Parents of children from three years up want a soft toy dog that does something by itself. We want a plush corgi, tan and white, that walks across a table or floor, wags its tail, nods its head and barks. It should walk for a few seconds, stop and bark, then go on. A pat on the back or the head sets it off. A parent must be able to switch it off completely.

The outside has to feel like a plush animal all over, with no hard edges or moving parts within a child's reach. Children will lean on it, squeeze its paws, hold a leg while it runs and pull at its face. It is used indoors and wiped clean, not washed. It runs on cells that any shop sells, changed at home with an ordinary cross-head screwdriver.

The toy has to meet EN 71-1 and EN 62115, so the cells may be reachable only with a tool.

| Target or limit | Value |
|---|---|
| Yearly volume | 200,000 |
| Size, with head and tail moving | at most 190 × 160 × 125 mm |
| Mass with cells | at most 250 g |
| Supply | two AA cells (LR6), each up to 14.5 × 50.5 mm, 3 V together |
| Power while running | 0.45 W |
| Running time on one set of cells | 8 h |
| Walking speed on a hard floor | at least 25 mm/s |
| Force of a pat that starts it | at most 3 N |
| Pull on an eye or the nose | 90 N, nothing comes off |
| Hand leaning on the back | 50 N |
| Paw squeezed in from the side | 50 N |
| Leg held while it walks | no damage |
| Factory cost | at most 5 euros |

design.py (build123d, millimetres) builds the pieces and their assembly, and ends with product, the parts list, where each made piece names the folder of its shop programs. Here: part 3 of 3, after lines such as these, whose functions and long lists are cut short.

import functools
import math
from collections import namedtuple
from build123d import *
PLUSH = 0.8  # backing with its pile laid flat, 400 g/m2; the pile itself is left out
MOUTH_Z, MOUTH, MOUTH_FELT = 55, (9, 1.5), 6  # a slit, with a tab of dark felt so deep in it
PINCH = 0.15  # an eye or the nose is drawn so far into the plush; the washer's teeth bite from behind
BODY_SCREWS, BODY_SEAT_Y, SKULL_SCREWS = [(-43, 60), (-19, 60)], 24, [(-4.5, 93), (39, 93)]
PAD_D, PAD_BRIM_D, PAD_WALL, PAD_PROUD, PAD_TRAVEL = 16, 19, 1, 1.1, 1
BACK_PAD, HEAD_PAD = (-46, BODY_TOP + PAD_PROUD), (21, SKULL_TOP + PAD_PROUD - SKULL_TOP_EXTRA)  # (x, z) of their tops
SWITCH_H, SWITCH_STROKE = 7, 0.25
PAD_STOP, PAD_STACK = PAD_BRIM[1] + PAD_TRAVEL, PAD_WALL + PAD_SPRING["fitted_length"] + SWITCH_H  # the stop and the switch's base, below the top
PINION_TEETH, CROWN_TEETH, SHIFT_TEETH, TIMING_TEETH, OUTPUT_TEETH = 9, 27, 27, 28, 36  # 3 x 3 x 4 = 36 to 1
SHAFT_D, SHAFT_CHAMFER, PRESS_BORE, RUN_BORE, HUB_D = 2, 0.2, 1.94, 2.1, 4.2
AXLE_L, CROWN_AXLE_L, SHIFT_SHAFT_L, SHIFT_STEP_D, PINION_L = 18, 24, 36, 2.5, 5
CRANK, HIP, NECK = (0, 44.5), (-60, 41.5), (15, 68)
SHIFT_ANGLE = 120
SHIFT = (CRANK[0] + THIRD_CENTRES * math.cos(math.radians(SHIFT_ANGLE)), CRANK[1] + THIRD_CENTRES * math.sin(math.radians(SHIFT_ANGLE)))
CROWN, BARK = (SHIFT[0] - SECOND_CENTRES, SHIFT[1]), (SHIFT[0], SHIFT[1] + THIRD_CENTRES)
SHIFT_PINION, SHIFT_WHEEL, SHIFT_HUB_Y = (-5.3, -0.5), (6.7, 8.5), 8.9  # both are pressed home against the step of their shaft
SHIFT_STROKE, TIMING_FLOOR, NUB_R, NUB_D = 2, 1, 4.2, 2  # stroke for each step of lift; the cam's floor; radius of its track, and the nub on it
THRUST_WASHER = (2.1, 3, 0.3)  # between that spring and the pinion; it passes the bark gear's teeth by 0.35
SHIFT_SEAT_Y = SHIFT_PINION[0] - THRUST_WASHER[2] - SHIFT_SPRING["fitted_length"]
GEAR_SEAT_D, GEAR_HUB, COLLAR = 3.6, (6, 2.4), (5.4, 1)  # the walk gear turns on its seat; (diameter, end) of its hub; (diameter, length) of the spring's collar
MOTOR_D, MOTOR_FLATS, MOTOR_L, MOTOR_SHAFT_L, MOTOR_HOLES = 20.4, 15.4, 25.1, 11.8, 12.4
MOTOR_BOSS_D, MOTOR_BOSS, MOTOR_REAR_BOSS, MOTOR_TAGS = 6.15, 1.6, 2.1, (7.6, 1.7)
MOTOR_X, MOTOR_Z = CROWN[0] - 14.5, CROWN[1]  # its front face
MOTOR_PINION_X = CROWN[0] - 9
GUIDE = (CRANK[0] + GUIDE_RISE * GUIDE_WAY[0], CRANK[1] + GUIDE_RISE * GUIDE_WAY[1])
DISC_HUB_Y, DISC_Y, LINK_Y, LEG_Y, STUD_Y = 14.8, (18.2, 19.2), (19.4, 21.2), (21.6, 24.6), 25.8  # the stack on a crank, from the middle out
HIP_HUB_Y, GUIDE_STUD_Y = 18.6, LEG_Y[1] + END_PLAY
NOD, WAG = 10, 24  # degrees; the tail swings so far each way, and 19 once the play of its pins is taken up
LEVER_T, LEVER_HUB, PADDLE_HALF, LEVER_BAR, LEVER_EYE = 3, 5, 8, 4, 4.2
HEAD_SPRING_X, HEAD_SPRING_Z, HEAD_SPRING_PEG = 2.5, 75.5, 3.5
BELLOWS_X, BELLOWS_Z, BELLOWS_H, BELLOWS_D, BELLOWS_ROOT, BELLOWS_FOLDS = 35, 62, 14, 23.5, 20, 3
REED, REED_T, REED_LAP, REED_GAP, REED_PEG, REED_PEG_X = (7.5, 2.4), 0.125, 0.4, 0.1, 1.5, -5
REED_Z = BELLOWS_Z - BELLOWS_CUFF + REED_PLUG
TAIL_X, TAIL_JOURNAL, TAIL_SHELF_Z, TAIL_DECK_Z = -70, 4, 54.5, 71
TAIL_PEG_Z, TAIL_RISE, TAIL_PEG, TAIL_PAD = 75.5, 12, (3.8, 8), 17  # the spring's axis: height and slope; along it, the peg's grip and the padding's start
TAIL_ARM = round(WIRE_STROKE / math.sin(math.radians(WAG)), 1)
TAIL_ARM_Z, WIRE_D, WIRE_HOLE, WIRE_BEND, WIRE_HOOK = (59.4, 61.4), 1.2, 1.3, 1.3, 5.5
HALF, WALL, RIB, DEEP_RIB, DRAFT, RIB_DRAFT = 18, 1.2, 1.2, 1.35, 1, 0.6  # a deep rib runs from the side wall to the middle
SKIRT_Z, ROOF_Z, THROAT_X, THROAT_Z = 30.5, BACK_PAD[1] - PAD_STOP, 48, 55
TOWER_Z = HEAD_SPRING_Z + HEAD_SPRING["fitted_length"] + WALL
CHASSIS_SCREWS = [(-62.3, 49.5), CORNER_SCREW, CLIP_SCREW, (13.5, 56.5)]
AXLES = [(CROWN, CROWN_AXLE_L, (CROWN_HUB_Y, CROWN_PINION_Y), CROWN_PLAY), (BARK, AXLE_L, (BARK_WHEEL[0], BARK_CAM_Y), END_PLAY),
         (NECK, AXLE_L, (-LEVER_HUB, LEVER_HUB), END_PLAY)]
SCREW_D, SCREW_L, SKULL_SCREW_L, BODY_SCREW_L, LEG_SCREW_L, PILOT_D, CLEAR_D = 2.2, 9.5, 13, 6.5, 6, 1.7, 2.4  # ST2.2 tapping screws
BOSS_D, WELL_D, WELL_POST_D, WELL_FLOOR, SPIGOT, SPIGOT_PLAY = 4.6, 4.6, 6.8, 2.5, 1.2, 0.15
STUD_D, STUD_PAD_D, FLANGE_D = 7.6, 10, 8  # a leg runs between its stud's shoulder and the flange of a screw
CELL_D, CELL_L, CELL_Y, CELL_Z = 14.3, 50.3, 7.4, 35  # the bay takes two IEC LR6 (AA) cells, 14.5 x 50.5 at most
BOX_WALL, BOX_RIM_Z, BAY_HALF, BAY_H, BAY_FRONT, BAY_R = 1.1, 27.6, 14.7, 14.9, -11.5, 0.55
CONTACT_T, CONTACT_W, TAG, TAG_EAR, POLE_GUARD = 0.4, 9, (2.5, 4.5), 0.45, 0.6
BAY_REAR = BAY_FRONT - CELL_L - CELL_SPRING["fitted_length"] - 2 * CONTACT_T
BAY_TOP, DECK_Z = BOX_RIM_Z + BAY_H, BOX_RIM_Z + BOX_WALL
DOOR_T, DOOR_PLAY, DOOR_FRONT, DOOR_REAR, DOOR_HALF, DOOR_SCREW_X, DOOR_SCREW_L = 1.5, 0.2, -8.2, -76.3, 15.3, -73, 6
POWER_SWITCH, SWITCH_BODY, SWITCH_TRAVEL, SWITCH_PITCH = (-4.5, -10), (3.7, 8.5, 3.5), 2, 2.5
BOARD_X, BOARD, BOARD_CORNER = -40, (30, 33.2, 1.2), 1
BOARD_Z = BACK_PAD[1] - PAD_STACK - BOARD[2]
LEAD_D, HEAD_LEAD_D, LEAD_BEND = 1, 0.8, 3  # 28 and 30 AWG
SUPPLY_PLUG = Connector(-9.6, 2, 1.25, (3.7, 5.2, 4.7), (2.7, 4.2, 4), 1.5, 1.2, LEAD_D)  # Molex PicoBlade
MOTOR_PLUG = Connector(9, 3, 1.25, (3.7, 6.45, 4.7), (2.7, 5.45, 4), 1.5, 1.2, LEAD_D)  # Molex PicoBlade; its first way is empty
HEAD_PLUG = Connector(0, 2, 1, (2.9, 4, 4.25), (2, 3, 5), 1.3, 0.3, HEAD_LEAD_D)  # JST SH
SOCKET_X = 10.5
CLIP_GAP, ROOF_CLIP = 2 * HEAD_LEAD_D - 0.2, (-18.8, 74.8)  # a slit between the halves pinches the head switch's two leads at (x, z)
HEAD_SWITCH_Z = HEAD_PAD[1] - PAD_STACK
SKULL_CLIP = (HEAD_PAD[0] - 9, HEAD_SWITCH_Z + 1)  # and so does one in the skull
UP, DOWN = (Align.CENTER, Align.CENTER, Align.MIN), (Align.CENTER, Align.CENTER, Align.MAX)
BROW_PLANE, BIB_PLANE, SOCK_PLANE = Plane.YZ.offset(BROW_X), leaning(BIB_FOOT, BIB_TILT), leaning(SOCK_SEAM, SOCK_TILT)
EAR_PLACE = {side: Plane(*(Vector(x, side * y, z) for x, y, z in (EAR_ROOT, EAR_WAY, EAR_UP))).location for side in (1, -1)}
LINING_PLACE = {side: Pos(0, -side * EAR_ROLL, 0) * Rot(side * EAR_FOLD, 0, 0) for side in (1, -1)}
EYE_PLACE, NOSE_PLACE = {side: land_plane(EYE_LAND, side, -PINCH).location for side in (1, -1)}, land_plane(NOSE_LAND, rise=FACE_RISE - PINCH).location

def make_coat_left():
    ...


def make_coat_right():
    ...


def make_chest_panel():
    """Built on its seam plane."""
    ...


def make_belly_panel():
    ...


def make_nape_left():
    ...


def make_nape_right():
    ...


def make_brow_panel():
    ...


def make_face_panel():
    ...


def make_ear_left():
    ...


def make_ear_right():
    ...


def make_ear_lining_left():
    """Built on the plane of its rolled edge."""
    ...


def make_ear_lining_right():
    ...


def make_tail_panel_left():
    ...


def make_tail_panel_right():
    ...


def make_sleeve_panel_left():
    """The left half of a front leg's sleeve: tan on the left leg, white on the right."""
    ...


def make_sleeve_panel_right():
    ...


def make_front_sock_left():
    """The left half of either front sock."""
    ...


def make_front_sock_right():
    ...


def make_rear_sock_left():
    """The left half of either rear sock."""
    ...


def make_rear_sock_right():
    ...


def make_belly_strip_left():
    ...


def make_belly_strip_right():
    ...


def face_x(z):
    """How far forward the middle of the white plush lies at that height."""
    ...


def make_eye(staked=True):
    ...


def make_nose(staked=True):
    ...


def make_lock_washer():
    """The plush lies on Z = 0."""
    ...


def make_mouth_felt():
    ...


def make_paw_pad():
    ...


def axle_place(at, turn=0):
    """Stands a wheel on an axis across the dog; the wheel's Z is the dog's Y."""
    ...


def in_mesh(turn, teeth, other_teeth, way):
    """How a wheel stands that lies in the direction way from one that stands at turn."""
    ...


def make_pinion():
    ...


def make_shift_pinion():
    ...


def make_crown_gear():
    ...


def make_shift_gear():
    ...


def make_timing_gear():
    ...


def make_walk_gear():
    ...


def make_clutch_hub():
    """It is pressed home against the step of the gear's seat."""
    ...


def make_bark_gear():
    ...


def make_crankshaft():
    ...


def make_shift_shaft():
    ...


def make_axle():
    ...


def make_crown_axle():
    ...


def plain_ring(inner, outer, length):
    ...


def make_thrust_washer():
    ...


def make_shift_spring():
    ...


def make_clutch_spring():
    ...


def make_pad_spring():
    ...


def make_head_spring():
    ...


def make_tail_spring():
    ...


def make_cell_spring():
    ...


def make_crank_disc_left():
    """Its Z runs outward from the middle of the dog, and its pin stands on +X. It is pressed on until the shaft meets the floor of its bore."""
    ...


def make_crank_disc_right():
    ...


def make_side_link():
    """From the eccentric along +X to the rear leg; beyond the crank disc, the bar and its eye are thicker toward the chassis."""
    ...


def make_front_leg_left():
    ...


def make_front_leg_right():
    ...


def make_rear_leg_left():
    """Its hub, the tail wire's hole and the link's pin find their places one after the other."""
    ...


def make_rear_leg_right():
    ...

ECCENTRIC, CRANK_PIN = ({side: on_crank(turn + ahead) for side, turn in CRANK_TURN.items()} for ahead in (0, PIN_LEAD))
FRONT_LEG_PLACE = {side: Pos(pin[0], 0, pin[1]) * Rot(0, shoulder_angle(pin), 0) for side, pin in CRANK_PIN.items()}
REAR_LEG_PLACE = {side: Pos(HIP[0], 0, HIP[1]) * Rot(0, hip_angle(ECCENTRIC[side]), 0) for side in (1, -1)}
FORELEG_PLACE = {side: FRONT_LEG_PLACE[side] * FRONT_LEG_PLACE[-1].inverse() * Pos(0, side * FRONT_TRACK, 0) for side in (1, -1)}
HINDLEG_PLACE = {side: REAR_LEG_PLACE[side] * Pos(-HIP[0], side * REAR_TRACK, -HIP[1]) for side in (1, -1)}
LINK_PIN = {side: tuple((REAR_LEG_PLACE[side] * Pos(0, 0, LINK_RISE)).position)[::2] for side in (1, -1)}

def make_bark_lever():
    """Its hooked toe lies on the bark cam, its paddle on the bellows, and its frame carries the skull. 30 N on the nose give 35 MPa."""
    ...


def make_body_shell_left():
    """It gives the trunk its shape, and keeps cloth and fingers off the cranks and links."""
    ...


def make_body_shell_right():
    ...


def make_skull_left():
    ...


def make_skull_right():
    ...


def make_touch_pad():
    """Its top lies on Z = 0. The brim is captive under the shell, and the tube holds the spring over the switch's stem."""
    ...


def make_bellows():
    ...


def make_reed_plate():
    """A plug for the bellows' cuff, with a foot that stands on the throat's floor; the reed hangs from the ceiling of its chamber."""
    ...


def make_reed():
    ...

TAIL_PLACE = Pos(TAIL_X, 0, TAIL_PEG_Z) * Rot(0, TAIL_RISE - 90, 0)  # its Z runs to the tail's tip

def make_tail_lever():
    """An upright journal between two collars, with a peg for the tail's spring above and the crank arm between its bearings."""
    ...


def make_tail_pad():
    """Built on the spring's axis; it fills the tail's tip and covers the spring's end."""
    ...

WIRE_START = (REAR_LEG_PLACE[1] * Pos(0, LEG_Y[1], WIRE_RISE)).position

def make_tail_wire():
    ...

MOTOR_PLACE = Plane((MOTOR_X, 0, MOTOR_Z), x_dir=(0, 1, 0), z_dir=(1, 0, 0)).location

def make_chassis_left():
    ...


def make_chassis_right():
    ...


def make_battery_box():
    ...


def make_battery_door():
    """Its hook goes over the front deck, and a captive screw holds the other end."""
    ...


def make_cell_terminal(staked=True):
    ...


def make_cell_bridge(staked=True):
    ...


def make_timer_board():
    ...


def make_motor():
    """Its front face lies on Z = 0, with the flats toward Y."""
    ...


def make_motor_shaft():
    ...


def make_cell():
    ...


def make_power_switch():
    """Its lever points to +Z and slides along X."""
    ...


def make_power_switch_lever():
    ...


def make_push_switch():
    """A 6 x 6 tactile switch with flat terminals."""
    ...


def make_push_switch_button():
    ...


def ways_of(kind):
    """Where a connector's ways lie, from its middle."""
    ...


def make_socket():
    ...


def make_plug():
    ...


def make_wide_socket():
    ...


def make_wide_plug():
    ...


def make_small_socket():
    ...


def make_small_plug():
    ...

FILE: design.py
def screw(d, length, head_d, head_h, point, flange=0):
    """A cross-recessed pan head screw; it bears on Z = 0."""
    with BuildPart() as part:
        Cylinder(head_d / 2, head_h, align=UP)
        fillet(part.edges().sort_by(Axis.Z)[-1], 0.7)
        if flange:
            Cylinder(flange / 2, 0.5, align=UP)
        Cylinder(d / 2, length - point, align=DOWN)
        with Locations((0, 0, point - length)):
            Cone(0.2 if point > 1 else d / 2 - point, d / 2, point, align=DOWN)
        with Locations((0, 0, head_h)):
            Box(2.2, 0.5, 1, align=DOWN, mode=Mode.SUBTRACT)
            Box(0.5, 2.2, 1, align=DOWN, mode=Mode.SUBTRACT)
    return part.part


def make_case_screw():
    return screw(SCREW_D, SCREW_L, 4.2, 1.8, 1.8)


def make_skull_screw():
    return screw(SCREW_D, SKULL_SCREW_L, 4.2, 1.8, 1.8)


def make_body_screw():
    return screw(SCREW_D, BODY_SCREW_L, 4.2, 1.8, 1.8)


def make_flange_screw():
    return screw(SCREW_D, LEG_SCREW_L, 4.2, 1.8, 1.2, FLANGE_D)


def make_door_screw():
    return screw(2, DOOR_SCREW_L, 4, 1.6, 0.25)


def make_door_nut():
    with BuildPart() as nut:
        with BuildSketch():
            RegularPolygon(2, 6, major_radius=False)
            Circle(1, mode=Mode.SUBTRACT)
        extrude(amount=1.6)
    return nut.part


def make_screw_retainer():
    return plain_ring(1.96, 4, 0.3)


# ================================================================ the dog
def from_side(at, y, side):
    """A screw across the dog whose head bears at y and looks to that side."""
    return Pos(at[0], y, at[1]) * Rot(-90 * side, 0, 0)


def along_x(x, y, way=1):
    """On a cell's axis, with Y up."""
    return Plane((x, y, CELL_Z), x_dir=(0, way, 0), z_dir=(way, 0, 0)).location


def link_place(side):
    (x0, z0), (x1, z1) = ECCENTRIC[side], LINK_PIN[side]
    return Plane((x0, side * LINK_Y[1], z0), x_dir=(x1 - x0, 0, z1 - z0), z_dir=(0, -side, 0)).location


def across(at, y=0):
    return [at[0], y, at[1]]


def numbered(name, *numbers):
    return [f"{name}-{n}" for n in numbers]


def put(copies, way, travel, **more):
    return {"put": copies, "from": list(way), "travel": travel, **more}


def lead(colour, *points, d=LEAD_D):
    """A wire on the frame, or on the body that a point names, through points with its heading at each."""
    return {"d": d, "finish": f"{colour} plastic", "through": [[body[0] if body else "frame", list(at), list(heading)] for at, heading, *body in points]}


if __name__ == "__main__":
    RIGHT, LEFT = -1, 1
    SIDES, SIDE_NAME = (RIGHT, LEFT), {RIGHT: "right", LEFT: "left"}
    AHEAD, BEHIND, TO_LEFT, TO_RIGHT, ABOVE, BELOW = (1, 0, 0), (-1, 0, 0), (0, 1, 0), (0, -1, 0), (0, 0, 1), (0, 0, -1)
    pinion_turn = in_mesh(0, OUTPUT_TEETH, PINION_TEETH, 90)
    walk_turn = in_mesh(pinion_turn, PINION_TEETH, OUTPUT_TEETH, 180 - SHIFT_ANGLE)
    axle_places = [axle_place(at) * Pos(0, 0, (sum(hub_ends) - length) / 2) for at, length, hub_ends, _ in AXLES]
    disc_places = {side: Plane(across(CRANK), x_dir=Vector(across(CRANK_PIN[side])) - Vector(across(CRANK)), z_dir=(0, side, 0)).location for side in SIDES}
    face_places = (EYE_PLACE[RIGHT], EYE_PLACE[LEFT], NOSE_PLACE)
    board_top = BOARD_Z + BOARD[2]
    front_contact, rear_contact = BAY_FRONT - CONTACT_T, BAY_REAR + CONTACT_T
    motion_switch, head_switch = Pos(BACK_PAD[0], 0, board_top), Pos(HEAD_PAD[0], 0, HEAD_SWITCH_Z)
    sockets = {kind: Pos(BOARD_X + SOCKET_X, kind.y, board_top) for kind in (SUPPLY_PLUG, MOTOR_PLUG, HEAD_PLUG)}
    plugs = {kind: place * Pos(0, 0, kind.seat) for kind, place in sockets.items()}
    power_switch = Plane((*POWER_SWITCH, DECK_Z + SWITCH_BODY[2]), x_dir=TO_LEFT, z_dir=BELOW).location
    axle, case_screw, flange_screw, body_screw = make_axle(), make_case_screw(), make_flange_screw(), make_body_screw()
    link, cell, cell_spring, terminal, paw_pad, eye, washer = make_side_link(), make_cell(), make_cell_spring(), make_cell_terminal(), make_paw_pad(), make_eye(), make_lock_washer()
    push_switch, button, pad_spring, touch_pad = make_push_switch(), make_push_switch_button(), make_pad_spring(), make_touch_pad()

    assembly = Compound(children=[
        Location() * make_chassis_left(),  # Chassis left-1
        Location() * make_chassis_right(),  # Chassis right-1
        *[from_side(at, -WELL_FLOOR, RIGHT) * case_screw for at in CHASSIS_SCREWS],  # Chassis screw
        MOTOR_PLACE * make_motor(),  # Motor-1
        MOTOR_PLACE * make_motor_shaft(),  # Motor shaft-1
        MOTOR_PLACE * Pos(0, 0, MOTOR_PINION_X - MOTOR_X) * make_pinion(),  # Pinion-1
        axle_place(SHIFT, pinion_turn) * make_shift_pinion(),  # Shift pinion-1
        axle_places[0] * make_crown_axle(),  # Crown axle-1
        *[place * axle for place in axle_places[1:]],  # Axle
        axle_place(CROWN) * make_crown_gear(),  # Crown gear-1
        axle_place(SHIFT) * make_shift_shaft(),  # Shift shaft-1
        axle_place(SHIFT) * make_shift_gear(),  # Shift gear-1
        axle_place(SHIFT, 180 / TIMING_TEETH) * make_timing_gear(),  # Timing gear-1
        axle_place(SHIFT) * Pos(0, 0, SHIFT_SEAT_Y) * make_shift_spring(),  # Shift spring-1
        axle_place(SHIFT) * Pos(0, 0, SHIFT_PINION[0] - THRUST_WASHER[2]) * make_thrust_washer(),  # Thrust washer-1
        axle_place(BARK) * make_bark_gear(),  # Bark gear-1
        disc_places[LEFT] * make_crankshaft(),  # Crankshaft-1
        axle_place(CRANK, walk_turn) * make_walk_gear(),  # Walk gear-1

        axle_place(CRANK, walk_turn) * make_clutch_hub(),  # Clutch hub-1
        axle_place(CRANK) * Pos(0, 0, GEAR_HUB[1]) * make_clutch_spring(),  # Clutch spring-1
        disc_places[RIGHT] * make_crank_disc_right(),  # Crank disc right-1
        disc_places[LEFT] * make_crank_disc_left(),  # Crank disc left-1
        *[link_place(side) * link for side in SIDES],  # Side link
        FRONT_LEG_PLACE[RIGHT] * make_front_leg_right(),  # Front leg right-1
        FRONT_LEG_PLACE[LEFT] * make_front_leg_left(),  # Front leg left-1
        REAR_LEG_PLACE[RIGHT] * make_rear_leg_right(),  # Rear leg right-1
        REAR_LEG_PLACE[LEFT] * make_rear_leg_left(),  # Rear leg left-1
        *[from_side(at, side * y, side) * flange_screw for side in SIDES for at, y in ((CRANK_PIN[side], STUD_Y), (GUIDE, GUIDE_STUD_Y), (HIP, STUD_Y))],  # Leg screw
        Location() * make_tail_lever(),  # Tail lever-1
        TAIL_PLACE * Pos(0, 0, TAIL_PEG[0]) * make_tail_spring(),  # Tail spring-1
        TAIL_PLACE * make_tail_pad(),  # Tail pad-1
        Pos(WIRE_START) * make_tail_wire(),  # Tail wire-1
        Location() * make_bark_lever(),  # Bark lever-1
        Pos(HEAD_SPRING_X, 0, HEAD_SPRING_Z) * make_head_spring(),  # Head spring-1
        Pos(BELLOWS_X, 0, BELLOWS_Z) * make_bellows(),  # Bellows-1
        Pos(BELLOWS_X, 0, REED_Z) * make_reed_plate(),  # Reed plate-1
        Pos(BELLOWS_X, 0, REED_Z - RIB - REED_T) * make_reed(),  # Reed-1
        Location() * make_body_shell_left(),  # Body shell left-1
        Location() * make_body_shell_right(),  # Body shell right-1
        *[from_side(at, side * (BODY_SEAT_Y + WALL), side) * body_screw for side in SIDES for at in BODY_SCREWS],  # Body screw
        Location() * make_skull_left(),  # Skull left-1
        Location() * make_skull_right(),  # Skull right-1
        *[from_side(at, -LEVER_T / 2 - WELL_FLOOR, RIGHT) * make_skull_screw() for at in SKULL_SCREWS],  # Skull screw
        motion_switch * push_switch,  # Motion switch-1
        motion_switch * button,  # Motion switch button-1
        head_switch * push_switch,  # Head switch-1
        head_switch * button,  # Head switch button-1
        *[place * Pos(0, 0, SWITCH_H) * pad_spring for place in (motion_switch, head_switch)],  # Pad spring
        *[Pos(across(at)) * touch_pad for at in (BACK_PAD, HEAD_PAD)],  # Touch pad
        Pos(BOARD_X, 0, BOARD_Z) * make_timer_board(),  # Timer board-1
        sockets[SUPPLY_PLUG] * make_socket(),  # Socket-1
        sockets[MOTOR_PLUG] * make_wide_socket(),  # Wide socket-1
        sockets[HEAD_PLUG] * make_small_socket(),  # Small socket-1
        plugs[SUPPLY_PLUG] * make_plug(),  # Plug-1
        plugs[MOTOR_PLUG] * make_wide_plug(),  # Wide plug-1
        plugs[HEAD_PLUG] * make_small_plug(),  # Small plug-1
        Location() * make_battery_box(),  # Battery box-1
        Location() * make_battery_door(),  # Battery door-1
        Pos(DOOR_SCREW_X, 0, BOX_RIM_Z - DOOR_T) * Rot(180, 0, 0) * make_door_screw(),  # Door screw-1
        Pos(DOOR_SCREW_X, 0, BOX_RIM_Z - 0.4) * make_screw_retainer(),  # Screw retainer-1
        Pos(DOOR_SCREW_X, 0, DECK_Z) * Rot(0, 0, 30) * make_door_nut(),  # Door nut-1
        *[along_x(front_contact, side * CELL_Y) * terminal for side in SIDES],  # Cell terminal
        along_x(rear_contact, 0, -1) * make_cell_bridge(),  # Cell bridge-1
        along_x(rear_contact, -CELL_Y) * cell_spring,  # Cell spring-1
        along_x(front_contact, CELL_Y, -1) * cell_spring,  # Cell spring-2
        along_x(front_contact - CELL_L, -CELL_Y) * cell,  # Cell-1
        along_x(rear_contact + CELL_L, CELL_Y, -1) * cell,  # Cell-2
        power_switch * make_power_switch(),  # Power switch-1
        power_switch * make_power_switch_lever(),  # Power switch lever-1
        Location() * make_coat_right(),  # Coat right-1
        Location() * make_coat_left(),  # Coat left-1
        BIB_PLANE.location * make_chest_panel(),  # Chest panel-1
        Location() * make_belly_panel(),  # Belly panel-1
        Location() * make_belly_strip_right(),  # Belly strip right-1
        Location() * make_belly_strip_left(),  # Belly strip left-1
        Location() * make_tail_panel_right(),  # Tail panel right-1
        Location() * make_tail_panel_left(),  # Tail panel left-1
        Location() * make_nape_right(),  # Nape right-1
        Location() * make_nape_left(),  # Nape left-1
        Location() * make_brow_panel(),  # Brow panel-1
        Location() * make_face_panel(),  # Face panel-1
        Pos(face_x(MOUTH_Z) - MOUTH_FELT / 2 - 0.2, 0, MOUTH_Z) * make_mouth_felt(),  # Mouth felt-1
        *[EYE_PLACE[side] * eye for side in SIDES],  # Eye
        NOSE_PLACE * make_nose(),  # Nose-1
        *[place * Pos(0, 0, PINCH - PLUSH) * washer for place in face_places],  # Lock washer
        EAR_PLACE[RIGHT] * make_ear_right(),  # Ear right-1
        EAR_PLACE[LEFT] * make_ear_left(),  # Ear left-1
        EAR_PLACE[RIGHT] * LINING_PLACE[RIGHT] * make_ear_lining_right(),  # Ear lining right-1
        EAR_PLACE[LEFT] * LINING_PLACE[LEFT] * make_ear_lining_left(),  # Ear lining left-1
        FORELEG_PLACE[RIGHT] * make_sleeve_panel_right(),  # Outer sleeve right-1
        FORELEG_PLACE[RIGHT] * make_sleeve_panel_left(),  # Inner sleeve right-1
        FORELEG_PLACE[LEFT] * make_sleeve_panel_left(),  # Outer sleeve left-1
        FORELEG_PLACE[LEFT] * make_sleeve_panel_right(),  # Inner sleeve left-1
        *[FORELEG_PLACE[side] * make_front_sock_right() for side in SIDES],  # Front sock right
        *[FORELEG_PLACE[side] * make_front_sock_left() for side in SIDES],  # Front sock left
        *[FORELEG_PLACE[side] * paw_pad for side in SIDES],  # Paw pad
        *[HINDLEG_PLACE[side] * make_rear_sock_right() for side in SIDES],  # Rear sock right
        *[HINDLEG_PLACE[side] * make_rear_sock_left() for side in SIDES],  # Rear sock left
    ])

    TAN, WHITE = "#d89a55 fabric", "white fabric"
    pieces = {name: {"folder": name.lower().replace(" ", "_"), "material": material, "finish": finish} for material, finish, names in (
        ("ABS", "ivory plastic", ("Chassis left", "Chassis right", "Battery box", "Battery door", "Skull left", "Skull right", "Reed plate", "Touch pad",
                                  "Front leg left", "Front leg right", "Rear leg left", "Rear leg right", "Tail lever")),
        ("PP", "ivory plastic", ("Body shell left", "Body shell right")),
        ("acetal (POM)", "white plastic", ("Pinion", "Shift pinion", "Crown gear", "Shift gear", "Timing gear", "Walk gear", "Clutch hub", "Bark gear",
                                           "Crank disc left", "Crank disc right", "Bark lever")),
        ("ABS", "glossy black plastic", ("Eye", "Nose")),
        ("PA6", "white plastic", ("Lock washer",)),
        ("silicone", "white rubber", ("Bellows",)),
        ("cold-heading steel C10C", "nickel", ("Crankshaft", "Shift shaft", "Tail wire")),
        ("steel DC01", "nickel", ("Cell terminal", "Cell bridge", "Thrust washer", "Side link")),
        ("spring steel", "steel", ("Shift spring", "Clutch spring", "Head spring", "Tail spring", "Pad spring")),
        ("spring steel", "nickel", ("Cell spring",)),
        ("phosphor bronze", "bronze", ("Reed",)),
        ("FR4", "green plastic", ("Timer board",)),
        ("foam", "white foam", ("Paw pad", "Tail pad")),
        ("felt", "#3a2a24 felt", ("Mouth felt",)),
        ("fabric", TAN, ("Coat left", "Coat right", "Nape left", "Nape right", "Brow panel", "Ear left", "Ear right", "Tail panel left", "Tail panel right")),
        ("fabric", WHITE, ("Face panel", "Chest panel", "Belly panel", "Belly strip left", "Belly strip right", "Ear lining left", "Ear lining right",
                           "Front sock left", "Front sock right", "Rear sock left", "Rear sock right"))) for name in names}
    pieces["Reed"]["flexible"] = True
    for name in ("Eye", "Nose", "Cell terminal", "Cell bridge"):
        pieces[name]["set"] = True
    for side, other in (("left", "right"), ("right", "left")):
        pieces[f"Outer sleeve {side}"] = {"folder": f"sleeve_panel_{side}", "material": "fabric", "finish": TAN}
        pieces[f"Inner sleeve {side}"] = {"folder": f"sleeve_panel_{other}", "material": "fabric", "finish": WHITE}
    motor = "DC motor, size 130, 3 V, 3600 rpm, 0.53 A stalled, knurled shaft"
    slide_switch = "slide switch SPDT, 8.5 x 3.7, 2 mm travel, lever 4"
    board_switch, wired_switch = (f"tactile switch 6 x 6 x {SWITCH_H}, {kind}, 1.6 N" for kind in ("surface mount", "with solder tabs"))
    pieces |= {
        "Motor": {"bought": motor, "material": "steel", "finish": "zinc steel", "grams": 23.6},
        "Motor shaft": {"bought": motor, "material": "steel", "finish": "steel", "grams": 0.4},
        "Cell": {"bought": "CELL AA", "grams": 23},
        "Axle": {"bought": f"ISO2338 {SHAFT_D}x{AXLE_L}"},
        "Crown axle": {"bought": f"ISO2338 {SHAFT_D}x{CROWN_AXLE_L}"},
        "Chassis screw": {"bought": f"TAPPING {SCREW_D}x{SCREW_L}"},
        "Skull screw": {"bought": f"TAPPING {SCREW_D}x{SKULL_SCREW_L}"},
        "Body screw": {"bought": f"TAPPING {SCREW_D}x{BODY_SCREW_L}"},
        "Leg screw": {"bought": f"flange head tapping screw {SCREW_D} x {LEG_SCREW_L}, flange {FLANGE_D}", "material": "steel", "finish": "zinc steel", "grams": 0.45,
                      "threads": [{"male": True, "d": SCREW_D, "pitch": -0.8, "from": [0, 0, 0], "to": [0, 0, -LEG_SCREW_L]}]},
        "Door screw": {"bought": f"ISO7045 M2x{DOOR_SCREW_L}"},
        "Door nut": {"bought": "ISO4032 M2"},
        "Screw retainer": {"bought": "retaining washer M2, 4 x 0.3", "material": "PA6", "finish": "white plastic", "grams": 0.01},
        "Socket": {"bought": "Molex PicoBlade socket 53398-0271, 2-way, 1 A", "material": "PA6", "finish": "ivory plastic", "grams": 0.1},
        "Plug": {"bought": "Molex PicoBlade plug 51021-0200, 2-way, 1 A", "material": "PA6", "finish": "white plastic", "grams": 0.05},
        "Wide socket": {"bought": "Molex PicoBlade socket 53398-0371, 3-way, 1 A", "material": "PA6", "finish": "ivory plastic", "grams": 0.12},
        "Wide plug": {"bought": "Molex PicoBlade plug 51021-0300, 3-way, 1 A", "material": "PA6", "finish": "white plastic", "grams": 0.06},
        "Small socket": {"bought": "JST SH socket BM02B-SRSS-TB, 2-way, 1 A", "material": "PA6", "finish": "ivory plastic", "grams": 0.06},
        "Small plug": {"bought": "JST SH plug SHR-02V-S-B, 2-way, 1 A", "material": "PA6", "finish": "white plastic", "grams": 0.03},
        "Power switch": {"bought": slide_switch, "material": "steel", "finish": "zinc steel", "grams": 0.24},
        "Power switch lever": {"bought": slide_switch, "material": "acetal (POM)", "finish": "black plastic", "grams": 0.04},
        "Motion switch": {"bought": board_switch, "material": "PA6", "finish": "black plastic", "grams": 0.25},
        "Motion switch button": {"bought": board_switch, "material": "PA6", "finish": "black plastic", "grams": 0.05},
        "Head switch": {"bought": wired_switch, "material": "PA6", "finish": "black plastic", "grams": 0.25},
        "Head switch button": {"bought": wired_switch, "material": "PA6", "finish": "black plastic", "grams": 0.05}}

    socket_copies, plug_copies = ["Socket-1", "Wide socket-1", "Small socket-1"], ["Plug-1", "Wide plug-1", "Small plug-1"]
    head_plush = ["Nape right-1", "Nape left-1", "Brow panel-1", "Face panel-1", "Ear right-1", "Ear left-1", "Ear lining right-1", "Ear lining left-1"]
    bodies = {
        "frame": ["Chassis left-1"],
        "rotor": ["Motor shaft-1", "Pinion-1"],
        "crown": ["Crown gear-1"],
        "shifter": ["Thrust washer-1", "Shift spring-1"],
        "shift": ["Shift shaft-1", "Shift gear-1", "Shift pinion-1"],
        "timing": ["Timing gear-1"],
        "bark cam": ["Bark gear-1"],
        "crank": ["Crankshaft-1", "Walk gear-1", "Clutch hub-1", "Clutch spring-1", "Crank disc right-1", "Crank disc left-1", *numbered("Leg screw", 1, 4)],
        "head": ["Bark lever-1", "Skull left-1", "Skull right-1", *numbered("Skull screw", 1, 2), "Head switch-1", *head_plush, "Mouth felt-1",
                 *numbered("Eye", 1, 2), "Nose-1", *numbered("Lock washer", 1, 2, 3)],
        "tail": ["Tail lever-1", "Tail spring-1", "Tail pad-1", "Tail panel right-1", "Tail panel left-1"],
        "tail wire": ["Tail wire-1"],
        "power lever": ["Power switch lever-1"],
        "back pad": ["Touch pad-1"],
        "head pad": ["Touch pad-2"],
        "motion button": ["Motion switch button-1"],
        "head button": ["Head switch button-1"]}
    # Gears are pressed onto knurls, the cranks onto flats. The glue is hot melt, but for a drop of cyanoacrylate under the reed; a dab under each lock washer keeps it from turning.
    # The skin is one sewn bag, open only round the battery box. Its panels are drawn to their seams: the 5 mm allowances are left out
    joins = [
        ["Pinion-1", "Motor shaft-1", "press"], ["Shift pinion-1", "Shift shaft-1", "press"], ["Shift gear-1", "Shift shaft-1", "press"], ["Clutch hub-1", "Crankshaft-1", "press"],
        ["Reed plate-1", "Bellows-1", "press"], ["Reed-1", "Reed plate-1", "glue"],
        ["Cell bridge-1", "Battery box-1", "stake"], ["Door nut-1", "Battery box-1", "press"], ["Screw retainer-1", "Door screw-1", "press"],
        ["Cell spring-1", "Cell bridge-1", "solder"], ["Cell spring-2", "Cell terminal-2", "solder"], ["Motion switch-1", "Timer board-1", "solder"],
        *[join for socket, plug in zip(socket_copies, plug_copies) for join in ([socket, "Timer board-1", "solder"], [plug, socket, "press"])],
        ["Coat left-1", "Coat right-1", "sew"], ["Belly panel-1", "Chest panel-1", "sew"], ["Belly panel-1", "Battery box-1", "glue"],
        ["Nape left-1", "Nape right-1", "sew"], ["Brow panel-1", "Face panel-1", "sew"], ["Mouth felt-1", "Face panel-1", "sew"], ["Chest panel-1", "Face panel-1", "sew"],
        ["Nose-1", "Lock washer-3", "stake"], ["Lock washer-3", "Face panel-1", "glue"], ["Head switch-1", "Skull left-1", "glue"],
        ["Tail spring-1", "Tail lever-1", "press"], ["Tail pad-1", "Tail spring-1", "glue"], ["Tail panel left-1", "Tail panel right-1", "sew"]]
    slings = [["Chest panel-1", "frame", "head"]]  # the plush folds at the neck, the tail and the legs
    joints = [
        {"name": "walk", "type": "hinge", "on": "frame", "moves": "crank", "at": across(CRANK), "axis": TO_LEFT},
        {"name": "changeover", "type": "slide", "on": "frame", "moves": "shifter", "at": across(SHIFT, SHIFT_PINION[0]), "axis": TO_LEFT, "range": [-SHIFT_STROKE, SHIFT_STROKE]},
        {"name": "shift", "type": "hinge", "on": "shifter", "moves": "shift", "at": across(SHIFT, SHIFT_PINION[0]), "axis": TO_LEFT},
        {"name": "timing", "type": "hinge", "on": "frame", "moves": "timing", "at": across(SHIFT), "axis": TO_LEFT},
        {"name": "crown", "type": "hinge", "on": "frame", "moves": "crown", "at": across(CROWN), "axis": TO_LEFT},
        {"name": "motor", "type": "hinge", "on": "frame", "moves": "rotor", "at": [MOTOR_X, 0, MOTOR_Z], "axis": AHEAD},
        {"name": "bark", "type": "hinge", "on": "frame", "moves": "bark cam", "at": across(BARK), "axis": TO_LEFT},
        {"name": "nod", "type": "hinge", "on": "frame", "moves": "head", "at": across(NECK), "axis": TO_LEFT, "range": [0, NOD]},
        {"name": "wag", "type": "hinge", "on": "frame", "moves": "tail", "at": [TAIL_X, 0, TAIL_DECK_Z], "axis": ABOVE, "range": [-WAG - 2, WAG + 2]},
        {"name": "tail wire", "type": "turn-slide", "on": "rear leg left", "moves": "tail wire", "at": list(WIRE_START), "axis": TO_LEFT, "range": {"slide": [-1.5, 0.1], "turn": [-20, 20]}},
        {"name": "power", "type": "slide", "on": "frame", "moves": "power lever", "at": list(power_switch.position), "axis": TO_LEFT, "range": [0, SWITCH_TRAVEL]},
        {"name": "back pad", "type": "slide", "on": "frame", "moves": "back pad", "at": across(BACK_PAD), "axis": BELOW, "range": [0, PAD_TRAVEL]},
        {"name": "head pad", "type": "slide", "on": "head", "moves": "head pad", "at": across(HEAD_PAD), "axis": BELOW, "range": [0, PAD_TRAVEL]},
        {"name": "start", "type": "slide", "on": "frame", "moves": "motion button", "at": list(motion_switch.position), "axis": BELOW, "range": [0, SWITCH_STROKE]},
        {"name": "pat", "type": "slide", "on": "head", "moves": "head button", "at": list(head_switch.position), "axis": BELOW, "range": [0, SWITCH_STROKE]}]
    loops = [{"between": ["tail wire", "tail"], "at": [TAIL_X, TAIL_ARM, sum(TAIL_ARM_Z) / 2], "axis": ABOVE}]
    limb_steps, paw_steps, side_steps = [], [], []
    for n, side in enumerate(SIDES, 1):
        name, outward = SIDE_NAME[side], (0, side, 0)
        disc, front, rear, outer, inner, coat, strip, nape, ear, lining, tail = (f"{piece} {name}-1" for piece in (
            "Crank disc", "Front leg", "Rear leg", "Outer sleeve", "Inner sleeve", "Coat", "Belly strip", "Nape", "Ear", "Ear lining", "Tail panel"))
        (outer_toe, inner_toe), (outer_sock, inner_sock) = ([f"{sock} {SIDE_NAME[half]}-{n}" for half in (side, -side)] for sock in ("Front sock", "Rear sock"))
        bodies |= {f"front leg {name}": [front, outer, inner, outer_toe, inner_toe, f"Paw pad-{n}"], f"rear leg {name}": [rear, outer_sock, inner_sock], f"link {name}": [f"Side link-{n}"]}
        joins += [
            [disc, "Crankshaft-1", "press"], [f"Cell terminal-{n}", "Battery box-1", "stake"], [f"Eye-{n}", f"Lock washer-{n}", "stake"], [f"Lock washer-{n}", "Brow panel-1", "glue"],
            [inner_toe, front, "glue"], [f"Paw pad-{n}", outer_toe, "glue"], [inner_sock, rear, "glue"], [strip, "Battery box-1", "glue"],
            [nape, f"Skull {name}-1", "glue"], [tail, "Tail pad-1", "glue"],
            *[[*seam, "sew"] for seam in (
                (outer, inner), (outer_toe, inner_toe), (outer, outer_toe), (inner, inner_toe), (outer_sock, inner_sock), (outer, coat), (inner, strip), (outer_sock, coat),
                (inner_sock, strip), (strip, coat), (coat, "Chest panel-1"), (nape, coat), (tail, coat), (nape, "Brow panel-1"), (ear, nape), (lining, ear))]]
        slings += [[panel, "frame", body] for body, panels in (
            (f"front leg {name}", (outer, inner)), (f"rear leg {name}", (outer_sock, inner_sock)), ("head", (nape,)), ("tail", (tail,))) for panel in panels]
        joints += [
            {"name": f"shoulder {name}", "type": "hinge", "on": "crank", "moves": f"front leg {name}", "at": across(CRANK_PIN[side], side * LEG_Y[0]), "axis": TO_LEFT},
            {"name": f"link {name}", "type": "hinge", "on": "crank", "moves": f"link {name}", "at": across(ECCENTRIC[side], side * LINK_Y[0]), "axis": TO_LEFT},
            {"name": f"hip {name}", "type": "hinge", "on": "frame", "moves": f"rear leg {name}", "at": across(HIP, side * LEG_Y[0]), "axis": TO_LEFT, "range": [-18, 18]}]
        loops += [
            {"type": "slot", "between": [f"front leg {name}", "frame"], "at": across(GUIDE, side * LEG_Y[0]), "axis": TO_LEFT,
             "along": list((Vector(across(GUIDE)) - Vector(across(CRANK_PIN[side]))).normalized())},
            {"between": [f"link {name}", f"rear leg {name}"], "at": across(LINK_PIN[side], side * LINK_Y[0]), "axis": TO_LEFT}]
        limb_steps += [*[put([copy], outward, 20) for copy in (disc, f"Side link-{n}", front, rear)], put(numbered("Leg screw", 3 * n - 2, 3 * n - 1, 3 * n), outward, 15)]
        paw_steps += [
            {"group": f"foreleg {name}", "steps": [{"put": [inner_toe]}, put([inner], BEHIND, 20), put([f"Paw pad-{n}"], outward, 20), put([outer_toe], outward, 20), put([outer], outward, 20)]},
            {"group": f"hindleg {name}", "steps": [{"put": [inner_sock]}, put([outer_sock], outward, 20)]},
            {"group": f"ear {name}", "steps": [{"put": [ear]}, put([lining], AHEAD, 20)]}]
        side_steps += [put([strip], outward, 30), put([f"@foreleg {name}"], outward, 30), put([f"@hindleg {name}"], outward, 30),
                       *[put([panel], outward, 50) for panel in (coat, tail, nape)], put([f"@ear {name}"], (0, side, 0.5), 20)]

    # Before this, each pair of leads is soldered to its motor, contacts or switch on the bench, and crimped into its plug
    order = [
        {"put": ["Chassis left-1"]},
        put(numbered("Axle", 1, 2), TO_RIGHT, 40),
        put(["Timing gear-1"], TO_RIGHT, 40),
        {"group": "changeover", "steps": [{"put": ["Shift shaft-1"]}, put(["Shift gear-1"], TO_LEFT, 15), put(["Shift pinion-1"], TO_RIGHT, 20)]},
        put(["@changeover"], TO_RIGHT, 45),
        {"put": ["Crown gear-1"], "path": [[-3, 0, 0], [0, -45, 0]]},
        put(["Crown axle-1"], TO_RIGHT, 40),
        {"group": "crankshaft", "steps": [{"put": ["Crankshaft-1"]}, *[put([copy], TO_RIGHT, 30) for copy in ("Clutch spring-1", "Walk gear-1", "Clutch hub-1")]]},
        put(["@crankshaft"], TO_RIGHT, 45),
        put(["Bark lever-1"], TO_RIGHT, 40),
        put(["Bark gear-1"], TO_RIGHT, 40),
        put(["Thrust washer-1"], TO_RIGHT, 20),
        put(["Shift spring-1"], TO_RIGHT, 20),
        {"group": "motor", "steps": [{"put": ["Motor-1", "Motor shaft-1"]}, put(["Pinion-1"], AHEAD, 15)]},
        put(["@motor"], TO_RIGHT, 40),
        {"group": "sounder", "steps": [
            {"group": "reed", "steps": [{"put": ["Reed plate-1"]}, put(["Reed-1"], BELOW, 8)]}, {"put": ["@reed"]}, put(["Bellows-1"], ABOVE, 10)]},
        put(["@sounder"], TO_RIGHT, 30),
        {"group": "tail drive", "steps": [
            {"put": ["Tail lever-1"]}, put(["Tail spring-1"], TAIL_PLACE.z_axis.direction, 8), put(["Tail wire-1"], ABOVE, 10)]},
        put(["@tail drive"], TO_RIGHT, 45),
        {"group": "board", "steps": [{"put": ["Timer board-1"]}, put(["Motion switch-1", "Motion switch button-1"], ABOVE, 10), put(socket_copies, ABOVE, 10)]},
        put(["@board"], TO_RIGHT, 45),
        {"group": "box", "steps": [
            {"put": ["Battery box-1"]},
            {"group": "bridge", "steps": [{"put": ["Cell bridge-1"]}, put(["Cell spring-1"], AHEAD, 10)]}, put(["@bridge"], BELOW, 25),
            {"group": "minus", "steps": [{"put": ["Cell terminal-2"]}, put(["Cell spring-2"], BEHIND, 10)]}, put(["@minus"], BELOW, 25),
            put(["Cell terminal-1"], BELOW, 25), put(["Door nut-1"], ABOVE, 20), put(["Power switch-1", "Power switch lever-1"], ABOVE, 20)]},
        put(["@box"], TO_RIGHT, 45),
        put(["Head spring-1"], TO_RIGHT, 20),
        put(["Chassis right-1"], TO_RIGHT, 30),
        put(numbered("Chassis screw", 1, 2, 3, 4), TO_RIGHT, 30),
        *limb_steps,
        put(["Skull left-1"], TO_LEFT, 30),
        {"group": "head pad", "steps": [{"put": ["Head switch-1", "Head switch button-1"]}, put(["Pad spring-2"], ABOVE, 10), put(["Touch pad-2"], ABOVE, 10)]},
        put(["@head pad"], TO_RIGHT, 25),
        put(["Skull right-1"], TO_RIGHT, 30),
        put(numbered("Skull screw", 1, 2), TO_RIGHT, 40),
        put(plug_copies, ABOVE, 15),
        put(["Pad spring-1"], ABOVE, 10),
        put(["Touch pad-1"], ABOVE, 10),
        put(["Body shell left-1"], TO_LEFT, 40),
        put(["Body shell right-1"], TO_RIGHT, 40),
        put(numbered("Body screw", 1, 2), TO_RIGHT, 20),
        put(numbered("Body screw", 3, 4), TO_LEFT, 20),
        # The skin is sewn up by itself, and then pulled on over the shells and the legs
        {"group": "skin", "steps": [
            {"put": ["Face panel-1"]}, put(["Brow panel-1"], AHEAD, 40), put(["Mouth felt-1"], AHEAD, 15),
            *[put([copy], place.z_axis.direction, 10) for copy, place in zip(("Eye-1", "Eye-2", "Nose-1"), face_places)],
            *[put([f"Lock washer-{n}"], -place.z_axis.direction, 8) for n, place in enumerate(face_places, 1)],
            put(["Chest panel-1"], BELOW, 40), put(["Belly panel-1"], BELOW, 20), *paw_steps, *side_steps[:-3], put(["Tail pad-1"], TO_LEFT, 30), *side_steps[-3:]]},
        {"put": ["@skin"], "along": "Body shell left-1"},
        put(numbered("Cell", 1, 2), BELOW, 25),
        {"group": "door", "steps": [{"put": ["Battery door-1"]}, put(["Screw retainer-1"], ABOVE, 5)]},
        {"put": ["@door"], "turn": {"at": [DOOR_FRONT, 0, BOX_RIM_Z], "axis": TO_RIGHT, "angle": 4}, "path": [[-3.4, 0, -0.2], [0, 0, -10]]},
        put(["Door screw-1"], BELOW, 10)]

    tag_x, tag_z, tag_end = BAY_FRONT - CONTACT_T / 2, BAY_TOP + TAG[1] - 1.3, MOTOR_X - MOTOR_L - MOTOR_REAR_BOSS
    pin_z, plug_x = DECK_Z + SWITCH_BODY[2] + 3.2, BOARD_X + SOCKET_X
    on_pin_y = POWER_SWITCH[1] + SWITCH_PITCH  # slid to the dog's left, the power switch joins this pin to its middle one
    plug_z, head_plug_z = (board_top + kind.seat + kind.plug[2] - 0.5 for kind in (SUPPLY_PLUG, HEAD_PLUG))
    riser_x, under_board = plug_x + 2 * LEAD_BEND, BOARD_Z - 1.6
    poles = {name: [kind.y + y for y in ways_of(kind)[-2:]] for name, kind in (("supply", SUPPLY_PLUG), ("motor", MOTOR_PLUG), ("head", HEAD_PLUG))}

    def to_plug(y):
        """Up past the board's front edge, and over into a plug."""
        return (((riser_x, y, under_board + LEAD_BEND), ABOVE), ((riser_x, y, plug_z), ABOVE), ((plug_x + LEAD_BEND, y, plug_z + LEAD_BEND), BEHIND),
                ((plug_x, y, plug_z), BELOW))

    product = {
        "name": "Walking, barking plush corgi",
        "yearly": 200000,
        "pieces": pieces,
        "bodies": bodies,
        "joins": joins,
        "slings": slings,
        "joints": joints,
        "loops": loops,
        # The sliding pinion leaves the walk gear and the bark gear for about 2 s each in a cycle of 5.25 s, and the wheel that it has left stands still.
        "couples": [
            {"follows": "shift", "drive": "walk", "ratio": -OUTPUT_TEETH / PINION_TEETH, "between": ["Shift pinion-1", "Walk gear-1"]},
            {"follows": "bark", "drive": "shift", "ratio": -PINION_TEETH / OUTPUT_TEETH, "between": ["Bark gear-1", "Shift pinion-1"]},
            {"follows": "crown", "drive": "shift", "ratio": -SHIFT_TEETH / PINION_TEETH, "between": ["Crown gear-1", "Shift gear-1"]},
            {"follows": "timing", "drive": "crown", "ratio": -PINION_TEETH / TIMING_TEETH, "between": ["Timing gear-1", "Crown gear-1"]},
            {"follows": "motor", "drive": "crown", "ratio": CROWN_TEETH / PINION_TEETH, "between": ["Pinion-1", "Crown gear-1"]}],
        "followers": [
            {"joint": "nod", "between": ["Bark lever-1", "Bark gear-1"], "toward": -1},
            {"joint": "changeover", "between": ["Shift gear-1", "Timing gear-1"], "toward": 1}],
        "springs": [
            {"copy": "Head spring-1", "from": ["head", [HEAD_SPRING_X, 0, HEAD_SPRING_Z]], "to": ["frame", [HEAD_SPRING_X, 0, TOWER_Z - WALL]]},
            {"copy": "Shift spring-1", "from": ["frame", across(SHIFT, SHIFT_SEAT_Y)], "to": ["shifter", across(SHIFT, SHIFT_PINION[0] - THRUST_WASHER[2])]},
            {"copy": "Bellows-1", "from": ["frame", [BELLOWS_X, 0, BELLOWS_Z]], "to": ["head", [BELLOWS_X, 0, BELLOWS_Z + BELLOWS_H]]},
            *[{"copy": f"Pad spring-{n}", "from": [button, [x, 0, top - PAD_STACK + SWITCH_H]], "to": [pad, [x, 0, top - PAD_WALL]]}
              for n, button, pad, (x, top) in ((1, "motion button", "back pad", BACK_PAD), (2, "head button", "head pad", HEAD_PAD))]],
        # One rail: 3 V from two LR6 cells in series, 0.15 A running and 0.53 A stalled, through the power switch to the timer board and its fuse.
        # On the board a MOSFET drives the motor; the motion switch and the head switch pull two inputs of the timer low. The timer switches off a motor that draws over 0.3 A for 1 s. Supply, motor and head switch
        # each have a 1 A plug of another size. The head switch's leads are 50 long between their clips, which the nod draws from 39 to 44 apart.
        "cables": [
            lead("red", ((tag_x, -CELL_Y, tag_z), AHEAD), ((POWER_SWITCH[0] - 1.5, on_pin_y, 41), BELOW), ((POWER_SWITCH[0], on_pin_y, pin_z), BELOW)),
            lead("red", ((*POWER_SWITCH, pin_z), ABOVE), ((-7.5, -12.8, 43), (-0.7, 0, 0.7)), ((-16, -12.8, 46), BEHIND),
                 ((riser_x, poles["supply"][0], 56), ABOVE), *to_plug(poles["supply"][0])),
            lead("black", ((tag_x, CELL_Y, tag_z), BEHIND), ((riser_x, 0, 46), TO_RIGHT), ((riser_x, poles["supply"][1], 56), ABOVE), *to_plug(poles["supply"][1])),
            lead("yellow", ((tag_end, MOTOR_TAGS[0], MOTOR_Z + MOTOR_TAGS[1]), (-0.6, 0.3, 0.7)), ((tag_end - 1.5, poles["motor"][1], 61), ABOVE),
                 ((tag_end + 3, poles["motor"][1], under_board), AHEAD), ((riser_x - LEAD_BEND, poles["motor"][1], under_board), AHEAD), *to_plug(poles["motor"][1])),
            lead("blue", ((tag_end, -MOTOR_TAGS[0], MOTOR_Z - MOTOR_TAGS[1]), (-0.6, 0.7, 0.3)), ((tag_end - 2, 1, 58), (0, 0.7, 0.7)),
                 ((tag_end + 3, poles["motor"][0] - 2, under_board), (1, 0.3, 0)), ((riser_x - LEAD_BEND, poles["motor"][0], under_board), AHEAD), *to_plug(poles["motor"][0])),
            *[lead("white", ((plug_x, y, head_plug_z), ABOVE), ((plug_x + LEAD_BEND, y, head_plug_z + LEAD_BEND), AHEAD), (across(ROOF_CLIP, side * CLIP_GAP / 4), AHEAD),
                   ((-14.5, side * 2.2, ROOF_Z + 0.7), (0.5, side * 0.7, 0.5)), ((-8.8, side * 13, 84), (0.5, 0, 0.8)), ((-1, side * 10, TOWER_Z + 1.8), (0.9, -side * 0.4, 0.3)),
                   ((5, side * 4, 95.5), (0.6, -side * 0.5, 0.6), "head"), (across(SKULL_CLIP, side * CLIP_GAP / 4), AHEAD, "head"),
                   ((HEAD_PAD[0] - 4.5, side * 2.25, HEAD_SWITCH_Z + 0.3), AHEAD, "head"), d=HEAD_LEAD_D)
              for side, y in zip(SIDES, poles["head"])]],
        "order": order,

        "show": [
            {"move": {"power": SWITCH_TRAVEL}, "seconds": 0.3},
            {"move": {"back pad": PAD_TRAVEL, "start": SWITCH_STROKE}, "seconds": 0.2},
            {"move": {"back pad": 0, "start": 0}, "seconds": 0.2},
            {"move": {"walk": 2520}, "seconds": 5.25, "steady": True}],
        # 2900 rpm and 0.59 mN m at the motor, 3.5 mN m stalled, through 36 to 1 at 65 %. Of the 0.082 N m that this gives, the clutch passes 0.05.
        "drives": [{"joint": "walk", "by": ["Motor-1", "Motor shaft-1"], "rated": 0.014, "peak": 0.05, "speed": 480}],
        "spec": {"size": [170, 140, 110], "grams": 226, "volts": 3, "watts": 0.45, "run_hours": 8, "loads": [
            {"on": "Eye-1", "newtons": 90, "way": list(EYE_PLACE[RIGHT].z_axis.direction)},
            {"on": "Nose-1", "newtons": 90, "way": list(NOSE_PLACE.z_axis.direction)},
            {"on": "Chassis left-1", "newtons": 50, "way": BELOW, "at": [BACK_PAD[0], PAD_D / 2, ROOF_Z]}]},
    }
